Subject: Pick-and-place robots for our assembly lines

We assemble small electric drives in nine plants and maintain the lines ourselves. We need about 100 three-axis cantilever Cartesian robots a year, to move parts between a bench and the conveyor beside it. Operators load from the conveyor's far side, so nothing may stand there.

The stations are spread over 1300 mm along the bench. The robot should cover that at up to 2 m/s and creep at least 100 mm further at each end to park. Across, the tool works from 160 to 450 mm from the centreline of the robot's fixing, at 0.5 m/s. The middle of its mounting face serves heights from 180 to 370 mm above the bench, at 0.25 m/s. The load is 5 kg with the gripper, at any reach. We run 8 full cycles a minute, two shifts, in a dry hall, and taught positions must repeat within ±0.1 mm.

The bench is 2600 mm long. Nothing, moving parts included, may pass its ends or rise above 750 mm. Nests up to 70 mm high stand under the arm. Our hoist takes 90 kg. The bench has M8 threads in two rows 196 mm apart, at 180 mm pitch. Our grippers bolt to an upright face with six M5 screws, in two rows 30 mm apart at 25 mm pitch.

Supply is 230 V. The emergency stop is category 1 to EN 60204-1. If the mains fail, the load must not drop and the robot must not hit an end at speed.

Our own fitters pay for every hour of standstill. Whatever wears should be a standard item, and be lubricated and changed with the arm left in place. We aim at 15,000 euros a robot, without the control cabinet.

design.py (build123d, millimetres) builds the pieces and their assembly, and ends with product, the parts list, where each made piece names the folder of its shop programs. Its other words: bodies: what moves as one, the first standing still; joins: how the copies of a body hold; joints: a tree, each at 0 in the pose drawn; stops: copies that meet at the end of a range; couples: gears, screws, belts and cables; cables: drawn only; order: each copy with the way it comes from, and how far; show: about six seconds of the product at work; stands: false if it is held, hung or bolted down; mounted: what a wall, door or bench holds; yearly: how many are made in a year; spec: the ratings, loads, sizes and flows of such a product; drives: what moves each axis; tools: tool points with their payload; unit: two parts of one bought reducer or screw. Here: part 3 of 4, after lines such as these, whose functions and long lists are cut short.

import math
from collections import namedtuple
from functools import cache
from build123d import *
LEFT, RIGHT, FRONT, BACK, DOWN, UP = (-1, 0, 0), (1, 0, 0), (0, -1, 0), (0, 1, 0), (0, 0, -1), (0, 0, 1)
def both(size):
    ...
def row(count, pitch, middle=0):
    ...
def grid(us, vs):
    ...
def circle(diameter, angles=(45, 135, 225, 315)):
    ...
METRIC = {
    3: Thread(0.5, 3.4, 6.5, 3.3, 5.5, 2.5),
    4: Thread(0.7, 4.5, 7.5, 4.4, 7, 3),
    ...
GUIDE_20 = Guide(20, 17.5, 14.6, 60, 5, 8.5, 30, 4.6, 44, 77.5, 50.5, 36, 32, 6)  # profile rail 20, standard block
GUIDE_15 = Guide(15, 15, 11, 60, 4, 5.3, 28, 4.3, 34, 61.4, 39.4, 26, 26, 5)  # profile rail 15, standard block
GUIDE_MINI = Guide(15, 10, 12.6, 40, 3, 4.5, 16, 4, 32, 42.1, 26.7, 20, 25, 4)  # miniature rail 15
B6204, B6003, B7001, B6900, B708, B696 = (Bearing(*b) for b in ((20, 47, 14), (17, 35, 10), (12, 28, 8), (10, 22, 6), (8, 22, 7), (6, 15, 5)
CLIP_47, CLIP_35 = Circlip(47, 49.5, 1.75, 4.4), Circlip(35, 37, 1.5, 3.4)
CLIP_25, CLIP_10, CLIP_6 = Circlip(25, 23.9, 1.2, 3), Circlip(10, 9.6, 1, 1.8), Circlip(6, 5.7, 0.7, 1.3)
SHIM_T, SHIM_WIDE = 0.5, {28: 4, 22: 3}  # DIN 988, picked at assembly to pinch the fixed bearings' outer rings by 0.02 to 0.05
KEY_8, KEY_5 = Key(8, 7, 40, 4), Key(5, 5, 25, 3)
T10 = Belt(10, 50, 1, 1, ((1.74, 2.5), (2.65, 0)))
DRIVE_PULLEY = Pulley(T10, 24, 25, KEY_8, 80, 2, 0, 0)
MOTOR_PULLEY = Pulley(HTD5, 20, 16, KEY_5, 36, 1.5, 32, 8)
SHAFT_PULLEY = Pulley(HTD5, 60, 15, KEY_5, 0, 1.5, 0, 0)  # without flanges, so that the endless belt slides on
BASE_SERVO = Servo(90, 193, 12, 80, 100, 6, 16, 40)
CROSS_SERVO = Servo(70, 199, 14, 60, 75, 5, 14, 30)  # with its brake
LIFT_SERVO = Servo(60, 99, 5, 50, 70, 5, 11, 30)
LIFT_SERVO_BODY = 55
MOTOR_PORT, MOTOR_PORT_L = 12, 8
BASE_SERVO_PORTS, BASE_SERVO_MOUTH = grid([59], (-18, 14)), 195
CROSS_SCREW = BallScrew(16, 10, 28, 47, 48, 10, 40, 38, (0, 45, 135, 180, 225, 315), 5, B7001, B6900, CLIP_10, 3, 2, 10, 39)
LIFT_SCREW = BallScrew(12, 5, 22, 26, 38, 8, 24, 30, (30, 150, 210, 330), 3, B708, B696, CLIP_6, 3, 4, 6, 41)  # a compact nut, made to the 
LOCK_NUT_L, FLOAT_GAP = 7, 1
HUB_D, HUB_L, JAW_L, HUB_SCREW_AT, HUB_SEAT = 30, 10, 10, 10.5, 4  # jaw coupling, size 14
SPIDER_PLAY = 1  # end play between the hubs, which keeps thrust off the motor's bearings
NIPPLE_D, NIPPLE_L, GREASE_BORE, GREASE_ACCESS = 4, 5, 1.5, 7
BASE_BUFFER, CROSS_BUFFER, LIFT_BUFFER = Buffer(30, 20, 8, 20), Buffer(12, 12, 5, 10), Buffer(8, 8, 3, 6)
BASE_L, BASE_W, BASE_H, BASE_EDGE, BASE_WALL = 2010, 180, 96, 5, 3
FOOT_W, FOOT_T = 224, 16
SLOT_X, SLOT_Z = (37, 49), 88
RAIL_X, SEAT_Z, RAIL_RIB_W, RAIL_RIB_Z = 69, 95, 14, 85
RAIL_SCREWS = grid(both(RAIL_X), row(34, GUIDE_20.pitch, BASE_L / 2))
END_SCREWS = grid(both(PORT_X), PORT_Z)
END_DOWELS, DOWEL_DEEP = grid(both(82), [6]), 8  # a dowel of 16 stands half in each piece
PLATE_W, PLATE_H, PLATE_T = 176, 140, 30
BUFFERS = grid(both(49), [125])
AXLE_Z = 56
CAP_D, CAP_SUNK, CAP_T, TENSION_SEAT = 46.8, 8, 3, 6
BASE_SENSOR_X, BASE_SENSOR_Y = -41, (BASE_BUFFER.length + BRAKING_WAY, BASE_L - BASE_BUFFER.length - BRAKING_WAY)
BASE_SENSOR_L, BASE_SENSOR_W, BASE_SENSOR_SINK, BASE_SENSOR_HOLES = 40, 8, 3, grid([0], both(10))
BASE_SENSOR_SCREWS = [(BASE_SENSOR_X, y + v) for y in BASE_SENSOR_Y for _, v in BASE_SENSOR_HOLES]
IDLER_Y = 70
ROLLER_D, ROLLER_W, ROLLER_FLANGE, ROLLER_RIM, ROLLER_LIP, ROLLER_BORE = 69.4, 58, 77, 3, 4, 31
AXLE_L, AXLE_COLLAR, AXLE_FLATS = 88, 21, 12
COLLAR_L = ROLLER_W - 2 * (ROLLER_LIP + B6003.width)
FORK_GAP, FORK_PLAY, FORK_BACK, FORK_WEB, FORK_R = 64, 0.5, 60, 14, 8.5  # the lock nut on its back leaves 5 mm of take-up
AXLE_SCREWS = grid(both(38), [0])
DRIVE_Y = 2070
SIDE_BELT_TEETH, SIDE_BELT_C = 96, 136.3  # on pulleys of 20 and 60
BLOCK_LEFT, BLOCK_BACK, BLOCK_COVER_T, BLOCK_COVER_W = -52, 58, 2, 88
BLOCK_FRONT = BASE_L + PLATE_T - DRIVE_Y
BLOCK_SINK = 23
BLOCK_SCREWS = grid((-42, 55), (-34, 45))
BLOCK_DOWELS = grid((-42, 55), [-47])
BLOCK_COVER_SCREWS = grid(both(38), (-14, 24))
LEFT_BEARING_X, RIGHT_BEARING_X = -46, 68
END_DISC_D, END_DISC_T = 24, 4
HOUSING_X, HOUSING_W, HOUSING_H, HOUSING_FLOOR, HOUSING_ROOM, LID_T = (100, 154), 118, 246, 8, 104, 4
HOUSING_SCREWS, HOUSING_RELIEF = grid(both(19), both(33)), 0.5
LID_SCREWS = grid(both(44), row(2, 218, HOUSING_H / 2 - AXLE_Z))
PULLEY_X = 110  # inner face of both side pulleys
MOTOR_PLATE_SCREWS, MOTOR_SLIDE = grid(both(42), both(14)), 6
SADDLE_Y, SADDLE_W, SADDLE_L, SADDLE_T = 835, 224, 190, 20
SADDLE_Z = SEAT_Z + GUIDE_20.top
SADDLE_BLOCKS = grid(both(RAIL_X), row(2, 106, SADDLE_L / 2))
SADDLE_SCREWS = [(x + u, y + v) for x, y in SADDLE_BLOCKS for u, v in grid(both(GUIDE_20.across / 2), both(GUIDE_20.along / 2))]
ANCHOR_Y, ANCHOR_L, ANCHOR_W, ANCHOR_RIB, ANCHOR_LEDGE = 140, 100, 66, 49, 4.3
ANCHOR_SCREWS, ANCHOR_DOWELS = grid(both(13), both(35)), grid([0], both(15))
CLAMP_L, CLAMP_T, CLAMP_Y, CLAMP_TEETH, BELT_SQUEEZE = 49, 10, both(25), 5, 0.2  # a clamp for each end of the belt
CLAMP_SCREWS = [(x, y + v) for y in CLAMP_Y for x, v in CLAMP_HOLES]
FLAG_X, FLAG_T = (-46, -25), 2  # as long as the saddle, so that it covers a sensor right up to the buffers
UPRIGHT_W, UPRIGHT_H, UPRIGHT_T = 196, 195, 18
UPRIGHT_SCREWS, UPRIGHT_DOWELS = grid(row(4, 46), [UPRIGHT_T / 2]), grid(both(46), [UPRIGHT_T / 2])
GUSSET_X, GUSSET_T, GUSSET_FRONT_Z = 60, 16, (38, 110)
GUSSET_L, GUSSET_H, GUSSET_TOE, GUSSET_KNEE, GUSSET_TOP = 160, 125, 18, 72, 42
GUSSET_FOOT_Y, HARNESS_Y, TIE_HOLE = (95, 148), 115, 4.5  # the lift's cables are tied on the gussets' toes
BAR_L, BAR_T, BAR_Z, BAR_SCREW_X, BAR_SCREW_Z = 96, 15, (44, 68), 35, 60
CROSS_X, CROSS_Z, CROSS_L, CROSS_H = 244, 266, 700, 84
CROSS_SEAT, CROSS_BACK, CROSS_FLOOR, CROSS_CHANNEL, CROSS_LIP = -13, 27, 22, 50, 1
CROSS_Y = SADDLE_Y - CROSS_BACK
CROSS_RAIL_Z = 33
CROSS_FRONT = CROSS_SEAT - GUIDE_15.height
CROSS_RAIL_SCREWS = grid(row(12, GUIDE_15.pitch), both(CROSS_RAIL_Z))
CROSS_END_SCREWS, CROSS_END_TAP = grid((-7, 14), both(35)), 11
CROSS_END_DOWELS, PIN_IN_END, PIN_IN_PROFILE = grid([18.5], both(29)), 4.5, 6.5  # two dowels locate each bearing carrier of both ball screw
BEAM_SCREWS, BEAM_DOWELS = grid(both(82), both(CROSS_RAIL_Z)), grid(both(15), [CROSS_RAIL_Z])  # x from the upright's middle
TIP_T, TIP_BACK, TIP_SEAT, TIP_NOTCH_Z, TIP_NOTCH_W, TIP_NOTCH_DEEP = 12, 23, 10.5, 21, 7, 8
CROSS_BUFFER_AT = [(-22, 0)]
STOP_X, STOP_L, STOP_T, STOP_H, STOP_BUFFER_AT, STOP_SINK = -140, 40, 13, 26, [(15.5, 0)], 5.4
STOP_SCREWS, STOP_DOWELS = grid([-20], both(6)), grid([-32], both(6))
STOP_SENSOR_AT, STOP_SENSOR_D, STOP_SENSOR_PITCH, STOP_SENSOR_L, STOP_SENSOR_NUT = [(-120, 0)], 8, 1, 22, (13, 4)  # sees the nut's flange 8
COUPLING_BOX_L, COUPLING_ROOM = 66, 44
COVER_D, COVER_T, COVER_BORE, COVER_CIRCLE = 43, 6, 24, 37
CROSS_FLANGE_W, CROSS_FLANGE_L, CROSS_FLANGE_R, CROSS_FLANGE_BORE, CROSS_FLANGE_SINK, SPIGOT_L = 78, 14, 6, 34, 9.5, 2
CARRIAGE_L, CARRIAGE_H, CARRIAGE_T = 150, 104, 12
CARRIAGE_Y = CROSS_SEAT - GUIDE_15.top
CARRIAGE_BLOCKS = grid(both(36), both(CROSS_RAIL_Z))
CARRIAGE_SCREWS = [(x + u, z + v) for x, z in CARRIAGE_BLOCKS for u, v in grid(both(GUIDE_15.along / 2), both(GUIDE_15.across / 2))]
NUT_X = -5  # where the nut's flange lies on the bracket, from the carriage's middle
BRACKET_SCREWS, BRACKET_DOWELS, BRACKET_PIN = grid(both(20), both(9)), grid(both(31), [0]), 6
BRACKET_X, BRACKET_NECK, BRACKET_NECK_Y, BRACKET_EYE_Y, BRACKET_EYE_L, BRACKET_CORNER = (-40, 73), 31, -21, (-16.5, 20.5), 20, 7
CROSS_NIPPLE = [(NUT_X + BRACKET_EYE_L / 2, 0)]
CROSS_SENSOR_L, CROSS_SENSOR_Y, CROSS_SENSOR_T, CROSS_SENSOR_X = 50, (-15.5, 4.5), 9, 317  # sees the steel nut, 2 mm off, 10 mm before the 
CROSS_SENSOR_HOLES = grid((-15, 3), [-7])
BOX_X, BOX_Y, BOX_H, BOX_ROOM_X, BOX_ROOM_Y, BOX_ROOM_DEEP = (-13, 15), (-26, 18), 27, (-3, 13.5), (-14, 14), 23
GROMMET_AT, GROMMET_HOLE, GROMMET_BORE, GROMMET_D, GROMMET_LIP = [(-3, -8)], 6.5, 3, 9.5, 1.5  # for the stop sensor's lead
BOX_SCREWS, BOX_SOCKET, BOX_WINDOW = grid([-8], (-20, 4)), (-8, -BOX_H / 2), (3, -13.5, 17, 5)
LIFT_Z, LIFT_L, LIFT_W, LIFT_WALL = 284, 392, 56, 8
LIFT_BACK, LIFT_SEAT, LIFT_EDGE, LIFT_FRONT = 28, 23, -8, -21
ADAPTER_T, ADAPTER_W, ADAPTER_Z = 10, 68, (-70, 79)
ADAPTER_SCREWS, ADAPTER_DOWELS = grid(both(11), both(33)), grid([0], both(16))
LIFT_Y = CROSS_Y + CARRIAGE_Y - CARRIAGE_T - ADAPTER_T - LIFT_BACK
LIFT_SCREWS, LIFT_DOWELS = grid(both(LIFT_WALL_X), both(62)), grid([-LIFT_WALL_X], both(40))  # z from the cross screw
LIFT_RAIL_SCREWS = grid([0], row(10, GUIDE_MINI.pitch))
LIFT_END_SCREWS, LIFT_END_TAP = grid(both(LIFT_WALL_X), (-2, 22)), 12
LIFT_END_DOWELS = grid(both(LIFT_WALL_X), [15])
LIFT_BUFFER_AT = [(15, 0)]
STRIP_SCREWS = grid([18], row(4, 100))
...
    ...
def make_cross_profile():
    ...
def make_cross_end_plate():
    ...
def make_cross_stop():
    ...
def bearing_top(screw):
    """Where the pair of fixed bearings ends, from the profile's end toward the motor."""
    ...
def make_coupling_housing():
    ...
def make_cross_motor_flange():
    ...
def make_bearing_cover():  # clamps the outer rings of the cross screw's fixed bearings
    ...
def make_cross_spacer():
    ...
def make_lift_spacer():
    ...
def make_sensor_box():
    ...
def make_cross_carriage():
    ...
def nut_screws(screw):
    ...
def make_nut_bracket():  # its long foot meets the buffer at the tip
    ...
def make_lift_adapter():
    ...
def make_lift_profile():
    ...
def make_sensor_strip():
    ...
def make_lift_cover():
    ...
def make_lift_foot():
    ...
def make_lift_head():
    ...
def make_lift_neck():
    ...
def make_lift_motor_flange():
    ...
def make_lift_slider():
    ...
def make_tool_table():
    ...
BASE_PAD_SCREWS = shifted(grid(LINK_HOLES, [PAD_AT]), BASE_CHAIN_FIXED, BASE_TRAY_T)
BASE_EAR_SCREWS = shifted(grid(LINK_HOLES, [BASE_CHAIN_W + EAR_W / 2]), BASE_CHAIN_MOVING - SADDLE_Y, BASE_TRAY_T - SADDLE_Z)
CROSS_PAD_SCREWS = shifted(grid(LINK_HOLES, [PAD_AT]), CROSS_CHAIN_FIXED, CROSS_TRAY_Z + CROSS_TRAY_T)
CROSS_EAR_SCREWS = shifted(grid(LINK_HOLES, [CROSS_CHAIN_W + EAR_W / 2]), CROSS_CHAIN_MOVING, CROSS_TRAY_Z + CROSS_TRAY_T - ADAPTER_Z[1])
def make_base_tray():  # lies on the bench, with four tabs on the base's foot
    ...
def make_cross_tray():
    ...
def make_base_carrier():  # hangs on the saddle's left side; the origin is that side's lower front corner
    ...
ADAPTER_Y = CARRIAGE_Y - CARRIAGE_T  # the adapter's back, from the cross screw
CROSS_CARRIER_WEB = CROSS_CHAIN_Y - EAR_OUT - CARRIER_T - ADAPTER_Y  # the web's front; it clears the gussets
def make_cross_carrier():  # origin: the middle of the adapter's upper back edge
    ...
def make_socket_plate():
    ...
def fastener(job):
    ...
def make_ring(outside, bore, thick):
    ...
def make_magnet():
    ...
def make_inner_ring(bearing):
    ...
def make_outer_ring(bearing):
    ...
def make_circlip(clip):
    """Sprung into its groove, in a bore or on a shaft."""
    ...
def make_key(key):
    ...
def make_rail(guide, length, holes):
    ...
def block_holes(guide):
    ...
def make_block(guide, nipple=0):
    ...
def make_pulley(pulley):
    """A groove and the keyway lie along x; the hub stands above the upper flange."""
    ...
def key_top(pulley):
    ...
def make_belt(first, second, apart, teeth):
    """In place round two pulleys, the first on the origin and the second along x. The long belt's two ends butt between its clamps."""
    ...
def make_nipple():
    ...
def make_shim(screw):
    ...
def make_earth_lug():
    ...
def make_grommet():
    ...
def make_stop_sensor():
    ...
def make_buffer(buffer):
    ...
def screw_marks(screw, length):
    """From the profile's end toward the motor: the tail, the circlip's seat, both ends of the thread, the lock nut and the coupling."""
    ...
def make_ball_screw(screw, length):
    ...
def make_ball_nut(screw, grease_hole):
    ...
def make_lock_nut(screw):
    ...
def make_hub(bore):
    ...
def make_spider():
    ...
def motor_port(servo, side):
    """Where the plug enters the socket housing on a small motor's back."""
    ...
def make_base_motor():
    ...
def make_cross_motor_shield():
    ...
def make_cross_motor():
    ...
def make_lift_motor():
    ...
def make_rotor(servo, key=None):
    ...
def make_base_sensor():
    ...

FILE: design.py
def make_cross_sensor():
    with BuildPart() as sensor:
        slab(both(CROSS_SENSOR_L / 2), CROSS_SENSOR_Y, (0, CROSS_SENSOR_T))
        drill(spots(DOWN, 0, CROSS_SENSOR_HOLES), 3, CROSS_SENSOR_T)
    return sensor.part


def make_lift_sensor():
    with BuildPart() as sensor:
        slab((0, LIFT_SENSOR_T), both(LIFT_SENSOR_W / 2), both(LIFT_SENSOR_L / 2))
        countersink(spots(RIGHT, LIFT_SENSOR_T), 3, LIFT_SENSOR_T)
    return sensor.part


def socket_nose(socket, start):
    top = start + socket.nose_l
    boss(spots(UP, start), socket.nose, socket.nose_l)
    drill(spots(UP, top), 0.75 * socket.nose, socket.nose_l - 2)
    slab((0.3 * socket.nose, 0.4 * socket.nose), both(0.6), (start, top))  # key


def make_socket(socket):
    """Goes through its wall from behind; z = 0 lies on the wall's back."""
    with BuildPart() as body:
        boss(spots(UP, socket.gland - socket.tail), socket.thread, socket.tail - socket.gland + SOCKET_THREAD_L)
        for across, start, length in ((socket.across, -SOCKET_FLANGE, SOCKET_FLANGE), (socket.nose, -socket.tail, socket.gland)):  # flange and gland nut
            with BuildSketch(face(UP, start)):
                RegularPolygon(across / 2, 6, major_radius=False)
            extrude(amount=length)
        socket_nose(socket, SOCKET_THREAD_L)
    return body.part


def lead_plug_places(outlet):
    return [Pos(0, y) for y in row(outlet.leads, LEAD_PITCH)]


@cache
def make_lead_plug():
    with BuildPart() as plug:
        Box(*LEAD_PLUG, align=(Align.CENTER, Align.CENTER, Align.MAX))
        chamfer(plug.edges().filter_by(Axis.Z).group_by(Axis.Y)[-1], 0.8)  # key
    return plug.part


def make_outlet(outlet):
    plug = make_lead_plug()
    with BuildPart() as body:
        with BuildSketch():
            RectangleRounded(OUTLET_L, OUTLET_W, 2)
        extrude(amount=SOCKET_FLANGE)
        countersink(spots(UP, SOCKET_FLANGE, grid(OUTLET_SCREWS, [0])), 3, SOCKET_FLANGE)
        socket_nose(outlet, SOCKET_FLANGE)
        boss(spots(DOWN, 0), OUTLET_BORE - SOCKET_PLAY, OUTLET_TAIL)
        with Locations(*lead_plug_places(outlet)):
            add(plug, mode=Mode.SUBTRACT)
    return body.part


def make_nut(across, thread, height):
    with BuildPart() as nut:
        with BuildSketch():
            RegularPolygon(across / 2, 6, major_radius=False)
            Circle(thread / 2, mode=Mode.SUBTRACT)
        extrude(amount=height)
    return nut.part


@cache
def make_motor_plug(d, length):
    with BuildPart() as plug:
        boss(spots(UP, 0), d, 0.7 * length)
        boss(spots(UP, 0), d - 4, length)
        boss(spots(DOWN, 0), MOTOR_PORT, MOTOR_PORT_L)
    return plug.part


def make_box_plug():
    with BuildPart() as plug:
        boss(spots(UP, 0), BOX_PLUG_D, BOX_PLUG_L)
        fillet(plug.edges().sort_by(Axis.Z)[-1], 3)
        with BuildSketch(face(UP, 13)):  # behind the coupling nut
            Circle(BOX_PLUG_D / 2)
            Circle(BOX_PLUG_D / 2 - 1.5, mode=Mode.SUBTRACT)
        extrude(amount=10, mode=Mode.SUBTRACT)
        boss(spots(BACK, 0, [(0, BOX_PLUG_L - BOX_PLUG_D / 2 - 1)]), 8, BOX_PLUG_D)
        drill(spots(DOWN, 0), BOX_PORT.nose, BOX_PORT.nose_l + 0.5)
    return plug.part


def make_head_plug():
    with BuildPart() as plug:
        boss(spots(UP, 0), HEAD_PLUG_D, HEAD_PLUG_L + HEAD_PLUG_D / 2)
        fillet(plug.edges().sort_by(Axis.Z)[-1], 2)
        boss(spots(UP, 0), HEAD_PLUG_D + 3, 11)  # coupling nut
        boss(spots(LEFT, 0, [(0, HEAD_PLUG_L - 1)]), HEAD_PLUG_D - 1.5, HEAD_PLUG_DROP)
        drill(spots(DOWN, 0), HEAD_PORT.nose, HEAD_PORT.nose_l + 0.5)
    return plug.part


def chain_band(fixed, moving, height):
    """The side of an energy chain: two runs along x from a bend on the origin, the lower to the fixed and the upper to the moving end."""
    way = math.copysign(1, fixed)
    with BuildSketch() as band:
        with Locations((0, CHAIN_H / 2 + CHAIN_R)):
            Circle(CHAIN_R + height / 2)
            Circle(CHAIN_R - height / 2, mode=Mode.SUBTRACT)
            with Locations((way * CHAIN_R, 0)):
                Rectangle(2 * CHAIN_R, 4 * CHAIN_R, mode=Mode.SUBTRACT)
        for end, z in ((fixed, CHAIN_H / 2), (moving, CHAIN_H / 2 + 2 * CHAIN_R)):
            with Locations(((end - way * CHAIN_END / 2) / 2, z)):
                Rectangle(abs(end) - CHAIN_END / 2, height)
    return face(FRONT, 0) * band.sketch


def make_chain(width, fixed, moving):
    way, top = math.copysign(1, fixed), CHAIN_H + 2 * CHAIN_R
    links = [Pos(way * x, z) for end, z in ((fixed, CHAIN_H / 2), (moving, top - CHAIN_H / 2)) for x in range(CHAIN_PITCH // 2, int(abs(end)) - CHAIN_END // 2, CHAIN_PITCH)]
    links += [Pos(0, top / 2) * Rot(0, 0, way * a) * Pos(0, CHAIN_R) for a in row(7, math.degrees(CHAIN_PITCH / CHAIN_R), 90)]
    with BuildPart() as chain:
        extrude(chain_band(fixed, moving, CHAIN_H), amount=width, dir=BACK)
        extrude(Pos(0, CHAIN_SIDE) * chain_band(fixed, moving, CHAIN_H - 2 * CHAIN_BAR), amount=width - 2 * CHAIN_SIDE, dir=BACK, mode=Mode.SUBTRACT)
        with BuildSketch(face(FRONT, CHAIN_SIDE)):  # between the cross bars
            with Locations(*links):
                Rectangle(0.6 * CHAIN_PITCH, CHAIN_H + 2 * CHAIN_BAR)
        extrude(amount=width - 2 * CHAIN_SIDE, dir=BACK, mode=Mode.SUBTRACT)
    return chain.part


def pad_holes():
    return spots(DOWN, -PAD_T, grid(LINK_HOLES, [PAD_AT]))


def make_end_link(width, moving):
    """The moving link has an ear with plain holes on its upper side, the fixed link a pad with threads on its back."""
    ends, ear = both(CHAIN_END / 2), CHAIN_H + EAR_OUT
    with BuildPart() as link:
        slab(ends, (0, width), (0, CHAIN_H))
        slab(ends, (CHAIN_SIDE, width - CHAIN_SIDE), (CHAIN_BAR, CHAIN_H - CHAIN_BAR), Mode.SUBTRACT)
        if moving:
            slab(ends, (width, width + EAR_W), (ear - EAR_T, ear))
            clear(spots(UP, ear, grid(LINK_HOLES, [width + EAR_W / 2])), 3, EAR_T)
        else:
            slab(ends, row(2, PAD_W, PAD_AT), (-PAD_T, 0))
            drill(pad_holes(), 3, PAD_T + CHAIN_BAR)
    return link.part


# ======== Where the groups stand
TO_LEFT, TO_RIGHT, TO_FRONT = (Plane((0, 0, 0), x_dir=UP, z_dir=way).location for way in (LEFT, RIGHT, FRONT))
ON_SIDE, ON_FRONT = Plane.YZ.location, Plane.XZ.location
FAR_END = Pos(0, BASE_L, 0)
IDLER, DRIVE = Pos(0, IDLER_Y, AXLE_Z), Pos(0, DRIVE_Y, AXLE_Z)
BASE_MOTOR = DRIVE * Pos(PLATE_W / 2, 0, SIDE_BELT_C) * TO_LEFT
SOCKET_X = BLOCK_LEFT - SOCKET_PLATE_T
SADDLE = Pos(0, SADDLE_Y, SADDLE_Z)
ANCHOR = SADDLE * Pos(0, ANCHOR_Y, -ANCHOR_H)
UPRIGHT = SADDLE * Pos(0, 0, SADDLE_T)
BEAM = UPRIGHT * Pos(0, 0, BEAM_Z)
CROSS = Pos(CROSS_X, CROSS_Y, CROSS_Z)
CROSS_HEAD, CROSS_TIP = CROSS * Pos(-CROSS_L / 2, 0, 0), CROSS * Pos(CROSS_L / 2, 0, 0)
CROSS_DRIVE = CROSS_HEAD * TO_LEFT
CROSS_MOTOR = CROSS_DRIVE * Pos(0, 0, COUPLING_BOX_L + CROSS_FLANGE_L)
SENSOR_BOX = CROSS_HEAD * Pos(0, 0, -CROSS_H / 2)
BOX_OUTLET = SENSOR_BOX * Pos(BOX_X[0], *BOX_SOCKET) * TO_LEFT
CARRIAGE, ADAPTER = CROSS * Pos(0, CARRIAGE_Y, 0), CROSS * Pos(0, ADAPTER_Y, 0)
CROSS_CARRIER = ADAPTER * Pos(0, 0, ADAPTER_Z[1])
LIFT = Pos(CROSS_X, LIFT_Y, LIFT_Z)
LIFT_HEAD, LIFT_FOOT = LIFT * Pos(0, 0, LIFT_L / 2), LIFT * Pos(0, 0, -LIFT_L / 2)
LIFT_FLANGE = LIFT_HEAD * Pos(0, 0, HEAD_H + NECK_H)
LIFT_MOTOR = LIFT_FLANGE * Pos(0, 0, LIFT_FLANGE_T)
HEAD_OUTLET = LIFT_HEAD * Pos(LIFT_END_X[1], *HEAD_SOCKET) * TO_RIGHT
HEAD_FLANGE = HEAD_OUTLET * Rot(0, 0, 90)
BASE_CHAIN = Pos(BASE_CHAIN_X - CHAIN_LOOP, BASE_CHAIN_BEND, BASE_TRAY_T) * ON_SIDE
CROSS_CHAIN = CROSS * Pos(CROSS_CHAIN_BEND, CROSS_CHAIN_Y + CHAIN_LOOP, CROSS_TRAY_Z + CROSS_TRAY_T) * ON_FRONT
BASE_CHAIN_ENDS = (BASE_CHAIN_FIXED - BASE_CHAIN_BEND, BASE_CHAIN_MOVING - BASE_CHAIN_BEND)
CROSS_CHAIN_ENDS = (CROSS_CHAIN_FIXED - CROSS_CHAIN_BEND, CROSS_CHAIN_MOVING - CROSS_CHAIN_BEND)
EARTHS = [link * Plane(face(way, y).from_local_coords(at), x_dir=tail, z_dir=way).location for link, way, y, points, tails in
          ((FAR_END, BACK, PLATE_T, BASE_EARTH, [LEFT]), (UPRIGHT, BACK, UPRIGHT_T, UPRIGHT_EARTHS, (DOWN, UP)), (LIFT_HEAD, BACK, LIFT_BACK, HEAD_EARTH, [DOWN]),
           (Location(), FRONT, PANEL_Y, PANEL_EARTH, [LEFT]), (Location(), BACK, PANEL_Y + BASE_TRAY_T, PANEL_EARTH, [LEFT])) for at, tail in zip(points, tails)]
ON_LUG = Pos(0, 0, EARTH_WASHER[2] + LUG_T)
BELT_C = DRIVE_Y - IDLER_Y
BELT_TEETH = 2 * BELT_C // T10.pitch + DRIVE_PULLEY.teeth


def socket_places(on_plate, on_panel, nuts=False):
    """First those of X on the socket plate, then those of Y and Z on the tray's end: on the wall's back, or on its front for their nuts."""
    return [DRIVE * p for p in spots(RIGHT, BLOCK_LEFT if nuts else SOCKET_X, on_plate)] + spots(FRONT, PANEL_Y if nuts else PANEL_Y + BASE_TRAY_T, on_panel)


X_SOCKET, ENCODER_SOCKET, Y_SOCKET, Z_SOCKET = socket_places(PLATE_HYBRIDS, PANEL_HYBRIDS)
SENSOR_SOCKETS = socket_places(PLATE_SENSORS, PANEL_SENSORS)


def bearing_places(screw):
    return [Pos(0, 0, screw.lip + k * screw.fixed.width) for k in range(2)]


def floating_place(screw, length):
    return Pos(0, 0, screw_marks(screw, length)[1])


def hub_places(screw):
    """The hub on the ball screw and the hub on the motor."""
    return Pos(0, 0, screw.end_at), Pos(0, 0, screw.end_at + JAW_L + SPIDER_PLAY) * Rot(0, 0, 90) * Rot(180, 0, 0)


def spider_place(screw):
    """Midway between the hubs."""
    return Pos(0, 0, screw.end_at + SPIDER_PLAY / 2)


HUB_SCREW = spots(BACK, HUB_SEAT, [(HUB_SCREW_AT, -HUB_L / 2)])[0]
IDLER_BEARINGS = spots(RIGHT, COLLAR_L / 2) + spots(LEFT, -COLLAR_L / 2)
DRIVE_BEARINGS = spots(RIGHT, LEFT_BEARING_X) + spots(RIGHT, RIGHT_BEARING_X)
FLOOR_X = HOUSING_X[0] + HOUSING_FLOOR

if __name__ == "__main__":
    gusset, clamp_bar, belt_clamp = make_gusset(), make_clamp_bar(), make_belt_clamp()
    base_buffer, cross_buffer, lift_buffer = make_buffer(BASE_BUFFER), make_buffer(CROSS_BUFFER), make_buffer(LIFT_BUFFER)
    base_sensor, cross_sensor, lift_sensor = make_base_sensor(), make_cross_sensor(), make_lift_sensor()
    hybrid_socket, sensor_socket = make_socket(HYBRID_SOCKET), make_socket(SENSOR_SOCKET)
    hybrid_nut, sensor_nut = (make_nut(s.across, s.thread, PANEL_NUT_T) for s in (HYBRID_SOCKET, SENSOR_SOCKET))
    spider, motor_plug = make_spider(), make_motor_plug(*MOTOR_PLUG)
    assembly = Compound(children=[
        Location() * make_base_profile(),  # Base profile-1
        *[Pos(x, BASE_L / 2, SEAT_Z) * Rot(0, 0, 90) * make_rail(GUIDE_20, BASE_L - 2, len(RAIL_SCREWS) // 2) for x in both(RAIL_X)],  # Base rail
        *[p * fastener("Base rail screw") for p in spots(UP, SEAT_Z + GUIDE_20.height - GUIDE_20.sink, RAIL_SCREWS)],  # Base rail screw
        *[Pos(BASE_SENSOR_X, y, SLOT_Z) * base_sensor for y in BASE_SENSOR_Y],  # Base limit sensor
        *[p * fastener("Base sensor screw") for p in spots(UP, SLOT_Z + BASE_SENSOR_W - BASE_SENSOR_SINK, BASE_SENSOR_SCREWS)],  # Base sensor screw
        Location() * make_idler_plate(),  # Idler plate-1
        FAR_END * make_drive_plate(),  # Drive plate-1
        *[p * fastener("End dowel") for p in spots(FRONT, DOWEL_DEEP, END_DOWELS) + spots(BACK, BASE_L - DOWEL_DEEP, END_DOWELS)],  # End dowel
        *[p * fastener("End plate screw") for way, y in ((FRONT, -PLATE_T), (BACK, BASE_L + PLATE_T)) for p in spots(way, sunk(y, way, 8), END_SCREWS)],  # End plate screw
        *[p * base_buffer for p in spots(BACK, 0, BUFFERS) + spots(FRONT, BASE_L, BUFFERS)],  # Base buffer
        Pos(0, -TENSION_SEAT, AXLE_Z) * ON_FRONT * fastener("Tension screw"),  # Tension screw-1
        Pos(0, IDLER_Y - FORK_BACK, AXLE_Z) * ON_FRONT * make_nut(*JAM_NUT),  # Tension nut-1
        spots(BACK, CAP_SUNK - PLATE_T, [(0, AXLE_Z)])[0] * make_tension_cap(),  # Tension cap-1
        Pos(0, CAP_SUNK - PLATE_T, AXLE_Z) * ON_FRONT * make_circlip(CLIP_47),  # Cap circlip-1
        IDLER * make_idler_fork(),  # Idler fork-1
        IDLER * make_idler_axle(),  # Idler axle-1
        *[IDLER * p * fastener("Axle screw") for p in spots(BACK, AXLE_FLATS / 2, AXLE_SCREWS)],  # Axle screw
        *[IDLER * p * make_inner_ring(B6003) for p in IDLER_BEARINGS],  # Idler inner ring
        *[IDLER * p * make_outer_ring(B6003) for p in IDLER_BEARINGS],  # Idler outer ring
        IDLER * Pos(-ROLLER_W / 2, 0, 0) * TO_RIGHT * make_idler_roller(),  # Idler roller-1
        IDLER * Pos(ROLLER_W / 2 - ROLLER_LIP, 0, 0) * TO_RIGHT * make_circlip(CLIP_35),  # Idler circlip-1
        IDLER * ON_SIDE * make_belt(DRIVE_PULLEY, DRIVE_PULLEY, BELT_C, BELT_TEETH),  # Toothed belt-1
        DRIVE * make_drive_block(),  # Drive block-1
        *[DRIVE * p * fastener("Block dowel") for p in spots(BACK, BLOCK_FRONT - DOWEL_DEEP, BLOCK_DOWELS)],  # Block dowel
        *[DRIVE * p * fastener("Block screw") for p in spots(BACK, BLOCK_BACK - BLOCK_SINK, BLOCK_SCREWS)],  # Block screw
        DRIVE * Pos(0, BLOCK_BACK + BLOCK_COVER_T, 0) * ON_FRONT * make_block_cover(),  # Block cover-1
        *[DRIVE * p * fastener("Block cover screw") for p in spots(BACK, BLOCK_BACK + BLOCK_COVER_T, BLOCK_COVER_SCREWS)],  # Block cover screw
        DRIVE * make_drive_shaft(),  # Drive shaft-1
        DRIVE * Pos(SHAFT_KEYS[0][2], 0, DRIVE_PULLEY.bore / 2 - KEY_8.sunk) * make_key(KEY_8),  # Drive key-1
        DRIVE * Pos(SHAFT_KEYS[1][2], 0, SHAFT_PULLEY.bore / 2 - KEY_5.sunk) * make_key(KEY_5),  # Shaft key-1
        DRIVE * Pos(-pulley_width(DRIVE_PULLEY) / 2, 0, 0) * TO_RIGHT * make_pulley(DRIVE_PULLEY),  # Drive pulley-1
        DRIVE * Pos(-pulley_width(DRIVE_PULLEY) / 2, 0, 0) * TO_LEFT * make_circlip(CLIP_25),  # Pulley circlip-1
        *[DRIVE * p * make_inner_ring(B6204) for p in DRIVE_BEARINGS],  # Drive inner ring
        *[DRIVE * p * make_outer_ring(B6204) for p in DRIVE_BEARINGS],  # Drive outer ring
        DRIVE * Pos(LEFT_BEARING_X, 0, 0) * TO_LEFT * make_circlip(CLIP_47),  # Block circlip-1
        DRIVE * Pos(RIGHT_BEARING_X + B6204.width, 0, 0) * TO_RIGHT * make_centring_ring(),  # Centring ring-1
        DRIVE * make_belt_housing(),  # Belt housing-1
        *[DRIVE * p * fastener("Housing screw") for p in spots(RIGHT, sunk(FLOOR_X, RIGHT, 6), HOUSING_SCREWS)],  # Housing screw
        DRIVE * Pos(PULLEY_X, 0, 0) * TO_RIGHT * make_pulley(SHAFT_PULLEY),  # Shaft pulley-1
        DRIVE * Pos(PULLEY_END, 0, 0) * TO_RIGHT * make_end_disc(),  # End disc-1
        DRIVE * Pos(PULLEY_END + END_DISC_T, 0, 0) * TO_RIGHT * fastener("Shaft end screw"),  # Shaft end screw-1
        DRIVE * Pos(PLATE_W / 2, 0, SIDE_BELT_C) * make_motor_plate(),  # Motor plate-1
        *[DRIVE * p * make_ring(*WASHER) for p in spots(RIGHT, FLOOR_X, shifted(MOTOR_PLATE_SCREWS, v=SIDE_BELT_C))],  # Motor plate washer
        *[DRIVE * p * fastener("Motor plate screw") for p in spots(RIGHT, FLOOR_X + WASHER[2], shifted(MOTOR_PLATE_SCREWS, v=SIDE_BELT_C))],  # Motor plate screw
        BASE_MOTOR * make_base_motor(),  # Base motor-1
        BASE_MOTOR * make_rotor(BASE_SERVO, KEY_5),  # Base rotor-1
        *[BASE_MOTOR * p * make_motor_plug(*BASE_PLUG) for p in spots(UP, BASE_SERVO_MOUTH, BASE_SERVO_PORTS)],  # Base motor plug
        *[DRIVE * p * fastener("Base motor screw") for p in spots(RIGHT, sunk(HOUSING_X[0], RIGHT, 6), shifted(circle(BASE_SERVO.circle), v=SIDE_BELT_C))],  # Base motor screw
        DRIVE * Pos(PLATE_W / 2 + MOTOR_KEY_AT, 0, SIDE_BELT_C + BASE_SERVO.shaft / 2 - KEY_5.sunk) * make_key(KEY_5),  # Motor key-1
        DRIVE * Pos(PULLEY_X + pulley_width(MOTOR_PULLEY), 0, SIDE_BELT_C) * TO_LEFT * make_pulley(MOTOR_PULLEY),  # Motor pulley-1
        DRIVE * Pos(PULLEY_X - MOTOR_PULLEY.hub_l / 2, 0, SIDE_BELT_C + key_top(MOTOR_PULLEY) + FASTENERS["Pulley set screw"][2]) * fastener("Pulley set screw"),  # Pulley set screw-1
        DRIVE * Pos(PULLEY_X + pulley_width(SHAFT_PULLEY) / 2, 0, 0) * TO_RIGHT * make_belt(SHAFT_PULLEY, MOTOR_PULLEY, SIDE_BELT_C, SIDE_BELT_TEETH),  # Side belt-1
        DRIVE * Pos(HOUSING_X[1], 0, 0) * ON_SIDE * make_housing_lid(),  # Housing lid-1
        *[DRIVE * p * fastener("Lid screw") for p in spots(RIGHT, HOUSING_X[1] + LID_T, LID_SCREWS)],  # Lid screw
        DRIVE * Pos(SOCKET_X, 0, 0) * ON_SIDE * make_socket_plate(),  # Socket plate-1
        *[DRIVE * p * fastener("Socket plate screw") for p in spots(LEFT, SOCKET_X, SOCKET_PLATE_SCREWS)],  # Socket plate screw
        *[p * hybrid_socket for p in (X_SOCKET, Y_SOCKET, Z_SOCKET)],  # Motor socket
        ENCODER_SOCKET * hybrid_socket,  # Encoder socket-1
        *[p * hybrid_nut for p in socket_places(PLATE_HYBRIDS, PANEL_HYBRIDS, nuts=True)],  # Motor socket nut
        *[p * sensor_socket for p in SENSOR_SOCKETS],  # Sensor socket
        *[p * sensor_nut for p in socket_places(PLATE_SENSORS, PANEL_SENSORS, nuts=True)],  # Sensor socket nut
        Location() * make_base_tray(),  # Base tray-1
        *[p * fastener("Base tray screw") for p in spots(UP, FOOT_T + BASE_TRAY_T, BASE_TRAY_SCREWS)],  # Base tray screw
        BASE_CHAIN * make_chain(BASE_CHAIN_W, *BASE_CHAIN_ENDS),  # Base energy chain-1
        BASE_CHAIN * Pos(BASE_CHAIN_ENDS[0], 0, 0) * make_end_link(BASE_CHAIN_W, False),  # Base fixed link-1
        BASE_CHAIN * Pos(BASE_CHAIN_ENDS[1], 0, 2 * CHAIN_R) * make_end_link(BASE_CHAIN_W, True),  # Base moving link-1
        *[p * fastener("Base chain screw") for p in spots(LEFT, BASE_WALL_X - BASE_TRAY_T, BASE_PAD_SCREWS)],  # Base chain screw
        *[Pos(x, SADDLE_Y + y, SEAT_Z) * Rot(0, 0, math.copysign(90, y - SADDLE_L / 2)) * make_block(GUIDE_20, 7) for x, y in SADDLE_BLOCKS],  # Base block
        SADDLE * make_saddle(),  # Saddle-1
        *[SADDLE * p * fastener("Saddle screw") for p in spots(UP, sunk(SADDLE_T, UP, 5), SADDLE_SCREWS)],  # Saddle screw
        ANCHOR * make_belt_anchor(),  # Belt anchor-1
        *[ANCHOR * p * fastener("Anchor screw") for p in spots(UP, sunk(ANCHOR_H + SADDLE_T, UP, 6), ANCHOR_SCREWS)],  # Anchor screw
        *[ANCHOR * p * fastener("Anchor dowel") for p in spots(UP, ANCHOR_H - DOWEL_DEEP, ANCHOR_DOWELS)],  # Anchor dowel
        *[ANCHOR * Pos(0, y, 0) * belt_clamp for y in CLAMP_Y],  # Belt clamp
        *[ANCHOR * Pos(x, y, ANCHOR_LEDGE) * fastener("Belt clamp screw") for x, y in CLAMP_SCREWS if x > 0],  # Belt clamp screw
        ANCHOR * Pos(0, 0, ANCHOR_LEDGE) * make_switch_flag(),  # Switch flag-1
        *[ANCHOR * Pos(x, y, ANCHOR_LEDGE + FLAG_T) * fastener("Flag screw") for x, y in CLAMP_SCREWS if x < 0],  # Flag screw
        UPRIGHT * make_upright(),  # Upright-1
        *[SADDLE * p * fastener("Upright screw") for p in spots(DOWN, sunk(0, DOWN, 6), UPRIGHT_SCREWS)],  # Upright screw
        *[UPRIGHT * p * fastener("Upright dowel") for p in spots(UP, -DOWEL_DEEP, UPRIGHT_DOWELS)],  # Upright dowel
        *[UPRIGHT * Pos(x, 0, 0) * gusset for x in both(GUSSET_X)],  # Gusset
        *[UPRIGHT * p * fastener("Gusset screw") for p in spots(FRONT, sunk(0, FRONT, 6), grid(both(GUSSET_X), GUSSET_FRONT_Z))],  # Gusset screw
        *[UPRIGHT * p * fastener("Gusset foot screw") for p in spots(UP, GUSSET_TOE, grid(both(GUSSET_X), GUSSET_FOOT_Y))],  # Gusset foot screw
        *[BEAM * Rot(0, turn, 0) * Pos(0, 0, BAR_SCREW_Z) * clamp_bar for turn in (0, 180)],  # Clamp bar
        *[BEAM * p * fastener("Clamp bar screw") for p in spots(BACK, sunk(UPRIGHT_T, BACK, 6), BAR_SCREWS)],  # Clamp bar screw
        *[BEAM * p * fastener("Beam screw") for p in spots(BACK, sunk(UPRIGHT_T, BACK, 6), BEAM_SCREWS)],  # Beam screw
        *[BEAM * p * fastener("Beam dowel") for p in spots(FRONT, DOWEL_DEEP, BEAM_DOWELS)],  # Beam dowel
        SADDLE * Pos(-SADDLE_W / 2 - CARRIER_T, 0, 0) * ON_SIDE * make_base_carrier(),  # Base carrier-1
        *[SADDLE * p * fastener("Base carrier screw") for p in spots(LEFT, -SADDLE_W / 2 - CARRIER_T, BASE_CARRIER_SCREWS)],  # Base carrier screw
        *[SADDLE * p * fastener("Base link screw") for p in spots(LEFT, -SADDLE_W / 2 - CARRIER_T - EAR_T, BASE_EAR_SCREWS)],  # Base link screw
        CROSS * make_cross_profile(),  # Cross profile-1
        *[CROSS * Pos(0, CROSS_SEAT, z) * ON_FRONT * make_rail(GUIDE_15, CROSS_L - 2, len(CROSS_RAIL_SCREWS) // 2) for z in both(CROSS_RAIL_Z)],  # Cross rail
        *[CROSS * p * fastener("Cross rail screw") for p in spots(FRONT, CROSS_FRONT + GUIDE_15.sink, CROSS_RAIL_SCREWS)],  # Cross rail screw
        *[CROSS * Rot(0, turn, 0) * Pos(CROSS_SENSOR_X, 0, -CROSS_CHANNEL / 2) * cross_sensor for turn in (180, 0)],  # Cross limit sensor
        *[CROSS * p * fastener("Cross sensor screw") for way, end in ((UP, -1), (DOWN, 1)) for p in spots(way, -end * CROSS_H / 2, cross_sensor_screws(end))],  # Cross sensor screw
        CROSS_TIP * make_cross_end_plate(),  # Cross end plate-1
        *[CROSS_TIP * p * fastener("Cross end screw") for p in spots(RIGHT, sunk(TIP_T, RIGHT, 5), CROSS_END_SCREWS)],  # Cross end screw
        *[CROSS * p * fastener("Cross end dowel") for way, x in zip((RIGHT, LEFT), both(CROSS_L / 2 + PIN_IN_END)) for p in spots(way, x, CROSS_END_DOWELS)],  # Cross end dowel
        CROSS * Pos(STOP_X, 0, 0) * make_cross_stop(),  # Cross stop-1

        *[CROSS * p * fastener("Stop screw") for p in spots(FRONT, CROSS_FLOOR - STOP_T + STOP_SINK, shifted(STOP_SCREWS, STOP_X))],  # Stop screw
        *[CROSS * p * fastener("Stop dowel") for p in spots(BACK, CROSS_FLOOR - DOWEL_DEEP, shifted(STOP_DOWELS, STOP_X))],  # Stop dowel
        CROSS * spots(BACK, CROSS_FLOOR, STOP_SENSOR_AT)[0] * make_stop_sensor(),  # Stop sensor-1
        CROSS * spots(BACK, CROSS_BACK, STOP_SENSOR_AT)[0] * make_nut(STOP_SENSOR_NUT[0], STOP_SENSOR_D, STOP_SENSOR_NUT[1]),  # Stop sensor nut-1
        *[CROSS * p * cross_buffer for p in spots(RIGHT, STOP_X, STOP_BUFFER_AT) + spots(LEFT, CROSS_L / 2, CROSS_BUFFER_AT)],  # Cross buffer
        CROSS_HEAD * make_coupling_housing(),  # Coupling housing-1
        CROSS_HEAD * Pos(-COUPLING_BOX_L, 0, 0) * make_cross_motor_flange(),  # Cross motor flange-1
        *[CROSS_HEAD * p * fastener("Cross tie screw") for p in spots(LEFT, CROSS_FLANGE_SINK - CROSS_FLANGE_L - COUPLING_BOX_L, CROSS_END_SCREWS)],  # Cross tie screw
        CROSS_DRIVE * make_ball_screw(CROSS_SCREW, CROSS_L),  # Cross ball screw-1
        *[CROSS_DRIVE * p * make_inner_ring(B7001) for p in bearing_places(CROSS_SCREW)],  # Cross fixed inner ring
        *[CROSS_DRIVE * p * make_outer_ring(B7001) for p in bearing_places(CROSS_SCREW)],  # Cross fixed outer ring
        CROSS_DRIVE * floating_place(CROSS_SCREW, CROSS_L) * make_inner_ring(B6900),  # Cross floating inner ring-1
        CROSS_DRIVE * floating_place(CROSS_SCREW, CROSS_L) * make_outer_ring(B6900),  # Cross floating outer ring-1
        CROSS_DRIVE * floating_place(CROSS_SCREW, CROSS_L) * Rot(180, 0, 0) * make_circlip(CLIP_10),  # Cross circlip-1
        CROSS_DRIVE * Pos(0, 0, bearing_top(CROSS_SCREW)) * make_shim(CROSS_SCREW),  # Cross shim-1
        CROSS_DRIVE * Pos(0, 0, bearing_top(CROSS_SCREW) + SHIM_T) * make_bearing_cover(),  # Bearing cover-1
        *[CROSS_HEAD * p * fastener("Bearing cover screw") for p in spots(RIGHT, 0, circle(COVER_CIRCLE))],  # Bearing cover screw
        CROSS_DRIVE * Pos(0, 0, bearing_top(CROSS_SCREW)) * make_cross_spacer(),  # Cross spacer-1
        CROSS_DRIVE * Pos(0, 0, bearing_top(CROSS_SCREW) + CROSS_SCREW.spacer) * make_lock_nut(CROSS_SCREW),  # Cross lock nut-1
        CROSS_DRIVE * hub_places(CROSS_SCREW)[0] * make_hub(CROSS_SCREW.end),  # Cross screw hub-1
        CROSS_DRIVE * hub_places(CROSS_SCREW)[1] * make_hub(CROSS_SERVO.shaft),  # Cross motor hub-1
        *[CROSS_DRIVE * p * HUB_SCREW * fastener("Cross hub screw") for p in hub_places(CROSS_SCREW)],  # Cross hub screw
        CROSS_DRIVE * spider_place(CROSS_SCREW) * spider,  # Cross spider-1
        CROSS_MOTOR * make_cross_motor(),  # Cross motor-1
        CROSS_MOTOR * make_cross_motor_shield(),  # Cross motor shield-1
        CROSS_MOTOR * make_rotor(CROSS_SERVO),  # Cross rotor-1
        *[CROSS_MOTOR * p * fastener("Cross motor screw") for p in spots(UP, CROSS_SERVO.flange, circle(CROSS_SERVO.circle))],  # Cross motor screw
        CROSS_MOTOR * motor_port(CROSS_SERVO, CROSS_SERVO.side) * motor_plug,  # Cross motor plug-1
        SENSOR_BOX * make_sensor_box(),  # Sensor box-1
        *[SENSOR_BOX * p * fastener("Sensor box screw") for p in spots(DOWN, sunk(-BOX_H, DOWN, 3), BOX_SCREWS)],  # Sensor box screw
        SENSOR_BOX * spots(RIGHT, BOX_X[1], GROMMET_AT)[0] * make_grommet(),  # Box grommet-1
        BOX_OUTLET * make_outlet(BOX_PORT),  # Box socket-1
        *[BOX_OUTLET * p * make_lead_plug() for p in lead_plug_places(BOX_PORT)],  # Box lead plug
        *[BOX_OUTLET * p * fastener("Box socket screw") for p in spots(UP, SOCKET_FLANGE, grid(OUTLET_SCREWS, [0]))],  # Box socket screw
        BOX_OUTLET * Pos(0, 0, SOCKET_FLANGE) * make_box_plug(),  # Box plug-1
        CROSS * make_cross_tray(),  # Cross tray-1
        *[CROSS * p * fastener("Cross tray screw") for p in spots(BACK, CROSS_BACK + CROSS_TRAY_T, CROSS_TRAY_SCREWS)],  # Cross tray screw
        CROSS_CHAIN * make_chain(CROSS_CHAIN_W, *CROSS_CHAIN_ENDS),  # Cross energy chain-1
        CROSS_CHAIN * Pos(CROSS_CHAIN_ENDS[0], 0, 0) * make_end_link(CROSS_CHAIN_W, False),  # Cross fixed link-1
        CROSS_CHAIN * Pos(CROSS_CHAIN_ENDS[1], 0, 2 * CHAIN_R) * make_end_link(CROSS_CHAIN_W, True),  # Cross moving link-1
        *[CROSS * p * fastener("Cross chain screw") for p in spots(BACK, CROSS_WALL_Y + CROSS_TRAY_T, CROSS_PAD_SCREWS)],  # Cross chain screw
        *[CROSS * Pos(x, CROSS_SEAT, z) * ON_FRONT * Rot(0, 0, 180 * (x < 0)) * make_block(GUIDE_15, 6) for x, z in CARRIAGE_BLOCKS],  # Cross block
        CROSS * Pos(NUT_X, 0, 0) * TO_LEFT * make_ball_nut(CROSS_SCREW, spots(BACK, CROSS_SCREW.nut / 2, [(0, -BRACKET_EYE_L / 2)])),  # Cross ball nut-1
        *[CROSS * TO_LEFT * p * fastener("Cross nut screw") for p in spots(UP, CROSS_SCREW.flange_t - NUT_X, nut_screws(CROSS_SCREW))],  # Cross nut screw
        CROSS * make_nut_bracket(),  # Nut bracket-1
        CROSS * spots(BACK, BRACKET_EYE_Y[1], CROSS_NIPPLE)[0] * make_nipple(),  # Cross grease nipple-1
        CARRIAGE * make_cross_carriage(),  # Cross carriage-1
        *[CARRIAGE * p * fastener("Carriage screw") for p in spots(FRONT, sunk(-CARRIAGE_T, FRONT, 4), CARRIAGE_SCREWS)],  # Carriage screw
        *[CARRIAGE * p * fastener("Bracket screw") for p in spots(FRONT, sunk(-CARRIAGE_T, FRONT, 5), BRACKET_SCREWS)],  # Bracket screw
        *[CARRIAGE * p * fastener("Bracket dowel") for p in spots(FRONT, BRACKET_PIN, BRACKET_DOWELS)],  # Bracket dowel
        ADAPTER * make_lift_adapter(),  # Lift adapter-1
        *[ADAPTER * p * fastener("Adapter screw") for p in spots(FRONT, sunk(-ADAPTER_T, FRONT, 5), ADAPTER_SCREWS)],  # Adapter screw
        *[ADAPTER * p * fastener("Adapter dowel") for p in spots(FRONT, 6.5, ADAPTER_DOWELS)],  # Adapter dowel
        *[ADAPTER * p * fastener("Lift dowel") for p in spots(FRONT, 6 - ADAPTER_T, LIFT_DOWELS)],  # Lift dowel
        *[ADAPTER * p * fastener("Lift mount screw") for p in spots(BACK, 0, LIFT_SCREWS)],  # Lift mount screw
        CROSS_CARRIER * make_cross_carrier(),  # Cross carrier-1
        *[CROSS_CARRIER * p * fastener("Cross carrier screw") for p in spots(UP, CARRIER_T, CROSS_CARRIER_SCREWS)],  # Cross carrier screw
        *[CROSS_CARRIER * p * fastener("Cross link screw") for p in spots(BACK, CROSS_CARRIER_WEB + CARRIER_T + EAR_T, CROSS_EAR_SCREWS)],  # Cross link screw
        LIFT * make_lift_profile(),  # Lift profile-1
        LIFT * Pos(0, LIFT_SEAT, 0) * TO_FRONT * make_rail(GUIDE_MINI, LIFT_L - 2, len(LIFT_RAIL_SCREWS)),  # Lift rail-1
        *[LIFT * p * fastener("Lift rail screw") for p in spots(FRONT, LIFT_SEAT - GUIDE_MINI.height + GUIDE_MINI.sink, LIFT_RAIL_SCREWS)],  # Lift rail screw
        LIFT * make_lift_cover(),  # Lift cover-1
        LIFT_FOOT * make_lift_foot(),  # Lift foot-1
        *[LIFT_FOOT * p * fastener("Lift foot screw") for p in spots(DOWN, sunk(-LIFT_FOOT_T, DOWN, 4), LIFT_END_SCREWS)],  # Lift foot screw
        LIFT_HEAD * make_lift_head(),  # Lift head-1
        *[LIFT_HEAD * p * fastener("Lift head screw") for p in spots(UP, sunk(HEAD_H, UP, 4), LIFT_END_SCREWS)],  # Lift head screw
        *[LIFT * p * fastener("Lift end dowel") for way, z in zip((UP, DOWN), both(LIFT_L / 2 + PIN_IN_END)) for p in spots(way, z, LIFT_END_DOWELS)],  # Lift end dowel
        *[end * spots(way, 0, LIFT_BUFFER_AT)[0] * lift_buffer for end, way in ((LIFT_FOOT, UP), (LIFT_HEAD, DOWN))],  # Lift buffer
        LIFT_HEAD * Pos(0, 0, HEAD_H) * make_lift_neck(),  # Lift neck-1
        LIFT_FLANGE * make_lift_motor_flange(),  # Lift motor flange-1
        *[LIFT_MOTOR * p * fastener("Lift tie screw") for p in spots(UP, -TIE_SINK, TIE_SCREWS)],  # Lift tie screw
        LIFT_HEAD * make_ball_screw(LIFT_SCREW, LIFT_L),  # Lift ball screw-1
        *[LIFT_HEAD * p * make_inner_ring(B708) for p in bearing_places(LIFT_SCREW)],  # Lift fixed inner ring
        *[LIFT_HEAD * p * make_outer_ring(B708) for p in bearing_places(LIFT_SCREW)],  # Lift fixed outer ring
        LIFT_HEAD * floating_place(LIFT_SCREW, LIFT_L) * make_inner_ring(B696),  # Lift floating inner ring-1
        LIFT_HEAD * floating_place(LIFT_SCREW, LIFT_L) * make_outer_ring(B696),  # Lift floating outer ring-1
        LIFT_HEAD * floating_place(LIFT_SCREW, LIFT_L) * Rot(180, 0, 0) * make_circlip(CLIP_6),  # Lift circlip-1
        LIFT_HEAD * Pos(0, 0, bearing_top(LIFT_SCREW)) * make_shim(LIFT_SCREW),  # Lift shim-1
        LIFT_HEAD * Pos(0, 0, bearing_top(LIFT_SCREW)) * make_lift_spacer(),  # Lift spacer-1
        LIFT_HEAD * Pos(0, 0, bearing_top(LIFT_SCREW) + LIFT_SCREW.spacer) * make_lock_nut(LIFT_SCREW),  # Lift lock nut-1
        LIFT_HEAD * hub_places(LIFT_SCREW)[0] * make_hub(LIFT_SCREW.end),  # Lift screw hub-1
        LIFT_HEAD * hub_places(LIFT_SCREW)[1] * make_hub(LIFT_SERVO.shaft),  # Lift motor hub-1
        *[LIFT_HEAD * p * HUB_SCREW * fastener("Lift hub screw") for p in hub_places(LIFT_SCREW)],  # Lift hub screw
        LIFT_HEAD * spider_place(LIFT_SCREW) * spider,  # Lift spider-1
        LIFT_MOTOR * make_lift_motor(),  # Lift motor-1
        LIFT_MOTOR * make_rotor(LIFT_SERVO),  # Lift rotor-1
        *[LIFT_MOTOR * p * fastener("Lift motor screw") for p in spots(UP, LIFT_SERVO.flange, circle(LIFT_SERVO.circle))],  # Lift motor screw
        LIFT_MOTOR * motor_port(LIFT_SERVO, LIFT_SERVO_BODY) * motor_plug,  # Lift motor plug-1
        *[LIFT * Pos(LIFT_W / 2, y, z) * lift_sensor for y, z in LIFT_SENSORS],  # Lift limit sensor
        *[LIFT * p * fastener("Lift sensor screw") for p in spots(RIGHT, LIFT_W / 2 + LIFT_SENSOR_T, LIFT_SENSORS)],  # Lift sensor screw
        LIFT * Pos(LIFT_W / 2, 0, 0) * make_sensor_strip(),  # Sensor strip-1
        *[LIFT * p * fastener("Strip screw") for p in spots(RIGHT, sunk(LIFT_END_X[1], RIGHT, 3), STRIP_SCREWS)],  # Strip screw
        HEAD_FLANGE * make_outlet(HEAD_PORT),  # Head socket-1
        *[HEAD_FLANGE * p * make_lead_plug() for p in lead_plug_places(HEAD_PORT)],  # Head lead plug
        *[HEAD_FLANGE * p * fastener("Head socket screw") for p in spots(UP, SOCKET_FLANGE, grid(OUTLET_SCREWS, [0]))],  # Head socket screw
        HEAD_OUTLET * Pos(0, 0, SOCKET_FLANGE) * make_head_plug(),  # Head plug-1
        *[LIFT * Pos(0, LIFT_SEAT, z) * TO_FRONT * make_block(GUIDE_MINI) for z in SLIDER_BLOCKS],  # Lift block
        LIFT * make_lift_slider(),  # Lift slider-1
        *[LIFT * p * fastener("Slider screw") for p in spots(FRONT, SLIDER_FRONT + SLIDER_SINK, SLIDER_SCREWS)],  # Slider screw
        LIFT * Pos(0, 0, SLIDER_TOP) * make_ball_nut(LIFT_SCREW, spots(LEFT, -LIFT_SCREW.nut / 2, shifted(LIFT_NIPPLE, v=-SLIDER_TOP))),  # Lift ball nut-1
        *[LIFT * p * fastener("Lift nut screw") for p in spots(UP, SLIDER_L / 2, nut_screws(LIFT_SCREW))],  # Lift nut screw
        LIFT * spots(LEFT, -SLIDER_W / 2, LIFT_NIPPLE)[0] * make_nipple(),  # Lift grease nipple-1
        LIFT * Pos(SLIDER_W / 2, 0, MAGNET_Z) * TO_LEFT * make_magnet(),  # Switch magnet-1
        LIFT * make_tool_table(),  # Tool table-1
        *[LIFT * p * fastener("Table screw") for p in spots(FRONT, sunk(WING_Y, FRONT, 3), TABLE_SCREWS)],  # Table screw
        *[LIFT * p * fastener("Table dowel") for p in spots(FRONT, SLIDER_FRONT + ARM_T, TABLE_DOWELS)],  # Table dowel
        *[p * make_ring(*EARTH_WASHER) for p in EARTHS],  # Earth washer
        *[p * Pos(0, 0, EARTH_WASHER[2]) * make_earth_lug() for p in EARTHS],  # Earth lug
        *[p * ON_LUG * fastener("Earth screw") for p in EARTHS[:4]],  # Earth screw
        EARTHS[4] * ON_LUG * fastener("Earth bolt"),  # Earth bolt-1
        EARTHS[5] * ON_LUG * make_nut(*EARTH_NUT),  # Earth nut-1
    ])


# ======== The product
ANODISED, NICKEL_LOOK, STEEL, BLACK = "anodised aluminium", "#c1beb2 anodised aluminium", "ground steel", "#3a3a3c paint"
PLATE, EXTRUSION, SHEET = "aluminium 6061-T6", "aluminium 6063-T6", "aluminium 5052-H32"
MADE = {
    (EXTRUSION, ANODISED): ["Base profile", "Belt clamp"],
    (EXTRUSION, NICKEL_LOOK): ["Cross profile", "Lift profile", "Sensor strip", "Lift cover"],
    (PLATE, ANODISED): ["Idler plate", "Drive plate", "Tension cap", "Idler fork", "Idler roller", "Drive block", "Centring ring", "Belt housing", "Housing lid", "Motor plate",
                        "Saddle", "Belt anchor", "Upright", "Gusset", "Clamp bar", "Cross end plate", "Coupling housing", "Cross motor flange", "Sensor box", "Cross stop",
                        "Cross carriage", "Nut bracket", "Lift adapter", "Lift head", "Lift neck", "Lift slider", "Tool table"],
    (PLATE, NICKEL_LOOK): ["Lift foot", "Lift motor flange"],
    (SHEET, ANODISED): ["Block cover", "Base carrier", "Base tray", "Cross tray"],
    ("structural steel S355", "zinc steel"): ["Cross carrier", "Socket plate"],
    ("steel C45", STEEL): ["Drive shaft", "Idler axle"],
    ("free-cutting steel 11SMnPb30", "blackened steel"): ["End disc", "Bearing cover", "Cross spacer", "Lift spacer"],
    ("steel DC01", "blackened steel"): ["Switch flag"],
}
COUNT = {
    "Base rail": 2, "Base block": 4, "Base limit sensor": 2, "Base buffer": 4, "Idler inner ring": 2, "Idler outer ring": 2, "Drive inner ring": 2, "Drive outer ring": 2,
    "Motor plate washer": 4, "Base motor plug": 2, "Motor socket": 3, "Motor socket nut": 4, "Sensor socket": 4, "Sensor socket nut": 4, "Gusset": 2, "Clamp bar": 2,
    "Cross rail": 2, "Cross block": 4, "Cross limit sensor": 2, "Cross buffer": 2, "Cross fixed inner ring": 2, "Cross fixed outer ring": 2,
    "Lift block": 2, "Lift limit sensor": 2, "Lift buffer": 2, "Lift fixed inner ring": 2, "Lift fixed outer ring": 2, "Belt clamp": 2,
    "Earth washer": len(EARTHS), "Earth lug": len(EARTHS), "Box lead plug": BOX_PORT.leads, "Head lead plug": HEAD_PORT.leads,
} | {job: size[3] for job, size in FASTENERS.items()}


def copies(names):
    """All copies of the pieces in a list with commas; a name with a number, or a group, stands for itself."""
    found = []
    for name in names.split(", "):
        found += [name] if name[0] == "@" or name[-1].isdigit() else [f"{name}-{k + 1}" for k in range(COUNT.get(name, 1))]
    return found


def put(names, way=None, travel=100):
    return {"put": copies(names)} | ({"from": way, "travel": travel} if way else {})


def steered(names, *moves):
    return {"put": copies(names), "path": moves}


def laid(name, how):
    return {"put": copies(name), "in_place": how}


def earth(*numbers):
    return [put(", ".join(f"Earth {piece}-{k}" for k in numbers), BACK) for piece in ("washer", "lug", "screw")]


def earth_pieces(*numbers):
    return "".join(f", Earth {piece}-{k}" for k in numbers for piece in ("washer", "lug", "screw"))


def group(name, way, travel, *steps):
    return [{"group": name, "steps": flat(steps)}, put("@" + name, way, travel)]


def flat(steps):
    return [one for step in steps for one in (step if isinstance(step, list) else [step])]


def point(place, x=0, y=0, z=0):
    return [round(v, 3) for v in (place * Pos(x, y, z)).position]


def threads(places, d, length, pitch=None, male=False):
    """Threads that run from each place against its z."""
    return [{"male": male, "d": d, "pitch": pitch or METRIC[d].pitch, "from": point(p), "to": point(p, z=-length)} for p in places]


def unit(name, material, finish, grams=None, threads=None, **more):
    return {"bought": name, "material": material, "finish": finish} | ({"grams": grams} if grams else {}) | ({"threads": threads} if threads else {}) | more


def guide_units(axis, name, guide, length, per_metre, block_grams):
    return {f"{axis} rail": unit(f"profile rail {name}, {length} long", "bearing steel", STEEL, round(per_metre * length / 1000)),
            f"{axis} block": unit(f"ball guide block {name}, standard, with seals and steel scrapers", "bearing steel", STEEL, block_grams,
                                  threads(spots(UP, guide.top, block_holes(guide)), guide.screw, guide.deep))}


def bearing_units(name, kind, bearing, grams):
    bought = f"{kind} 2RS, sealed and greased for life, {bearing.bore} x {bearing.outer} x {bearing.width}"
    return {f"{name} {ring} ring": unit(bought, "bearing steel", STEEL, round(share * grams, 1)) for ring, share in (("inner", 0.4), ("outer", 0.6))}


def circlip_unit(clip):
    kind = "bore circlip DIN 472" if clip.groove > clip.seat else "shaft circlip DIN 471"
    return unit(f"{kind} {clip.seat} x {clip.thick}", "spring steel", "blackened spring steel", flexible=True)


def key_unit(key):
    return unit(f"parallel key DIN6885 A {key.width} x {key.height} x {key.length}, steel C45", "steel C45", "bright steel")


def buffer_unit(buffer, grams, kind="polyurethane 95 Shore A", material="TPU"):
    return unit(f"{kind} stop buffer {buffer.d} x {buffer.length} with M{buffer.stud} steel stud", material, "#3a3a3a rubber", grams,
                threads(spots(UP, 0), buffer.stud, buffer.stud_l, male=True))


def screw_units(axis, screw, length, servo, grams):
    name = f"ball screw and nut {screw.d} x {screw.lead}, thread {length} long, C7, ends machined"
    *_, nut, hub = screw_marks(screw, length)
    hub_thread = threads(spots(BACK, -0.5, [(HUB_SCREW_AT, -HUB_L / 2)]), 3, 8)
    return {f"{axis} ball screw": unit(name, "bearing steel", "#55534e steel", grams[0], threads(spots(UP, hub), screw.fixed.bore, hub - nut + 2, 1, True)),
            f"{axis} ball nut": unit(name, "bearing steel", "grey steel", grams[1]),
            f"{axis} lock nut": unit(f"precision lock nut M{screw.fixed.bore}x1, slotted, with axial locking screws", "steel C45", "blackened steel", None, threads(spots(UP, LOCK_NUT_L), screw.fixed.bore, LOCK_NUT_L, 1)),
            f"{axis} shim": unit(f"shim ring DIN 988 {screw.fixed.outer - 2 * SHIM_WIDE[screw.fixed.outer]} x {screw.fixed.outer}, about {SHIM_T} thick", "steel C45", "bright steel"),
            f"{axis} screw hub": unit(f"jaw coupling clamping hub, size 14, bore {screw.end}", "aluminium", "aluminium", None, hub_thread),
            f"{axis} motor hub": unit(f"jaw coupling clamping hub, size 14, bore {servo.shaft}", "aluminium", "aluminium", None, hub_thread),
            f"{axis} spider": unit("jaw coupling spider, size 14, backlash-free, 98 Shore A, 12.5 N m", "TPU", "red plastic"),
            f"{axis} grease nipple": unit(f"flush funnel grease nipple M{NIPPLE_D}", "brass", "nickel", None, threads(spots(UP, 0), NIPPLE_D, NIPPLE_L, male=True)),
            f"{axis} motor plug": unit("hybrid motor plug, keyed, 630 V 10 A with encoder and brake pins", "PA6", "black plastic", 25, threads(spots(UP, 0), MOTOR_PORT, MOTOR_PORT_L, 1, True))}


def socket_unit(name, socket, grams):
    return unit(f"{name}; bulkhead cable type, IP67, with closed shell and cable gland", "brass", "nickel", grams,
                threads(spots(UP, SOCKET_THREAD_L), socket.thread, SOCKET_THREAD_L, socket.pitch, True))


def outlet_units(place, outlet, grams):
    name = f"flange socket M{outlet.nose}, {outlet.leads + 2} pins, keyed, 30 V 1 A, with {outlet.leads} keyed 3-pin plugs for sensor leads at its back"
    return {f"{place} socket": unit(name, "brass", "nickel", grams, threads(spots(UP, SOCKET_FLANGE + outlet.nose_l), outlet.nose, outlet.nose_l, 1, True)),
            f"{place} lead plug": unit(name, "PA6", "white plastic")}


def panel_nut_unit(socket):
    return unit(f"hex lock nut M{socket.thread}x{socket.pitch}, {socket.across} across flats", "brass", "nickel", None,
                threads(spots(UP, PANEL_NUT_T), socket.thread, PANEL_NUT_T, socket.pitch))


def chain_units(axis, width):
    name = f"energy chain {width} x {CHAIN_H}, bend radius {CHAIN_R:g}, to run on its side, with glide pads, separators, and end links with strain-relief combs and brass threads"
    return {f"{axis} energy chain": unit(name, "PA6", "black plastic"), f"{axis} moving link": unit(name, "PA6", "black plastic"),
            f"{axis} fixed link": unit(name, "PA6", "black plastic", None, threads(pad_holes(), 3, PAD_T + CHAIN_BAR))}
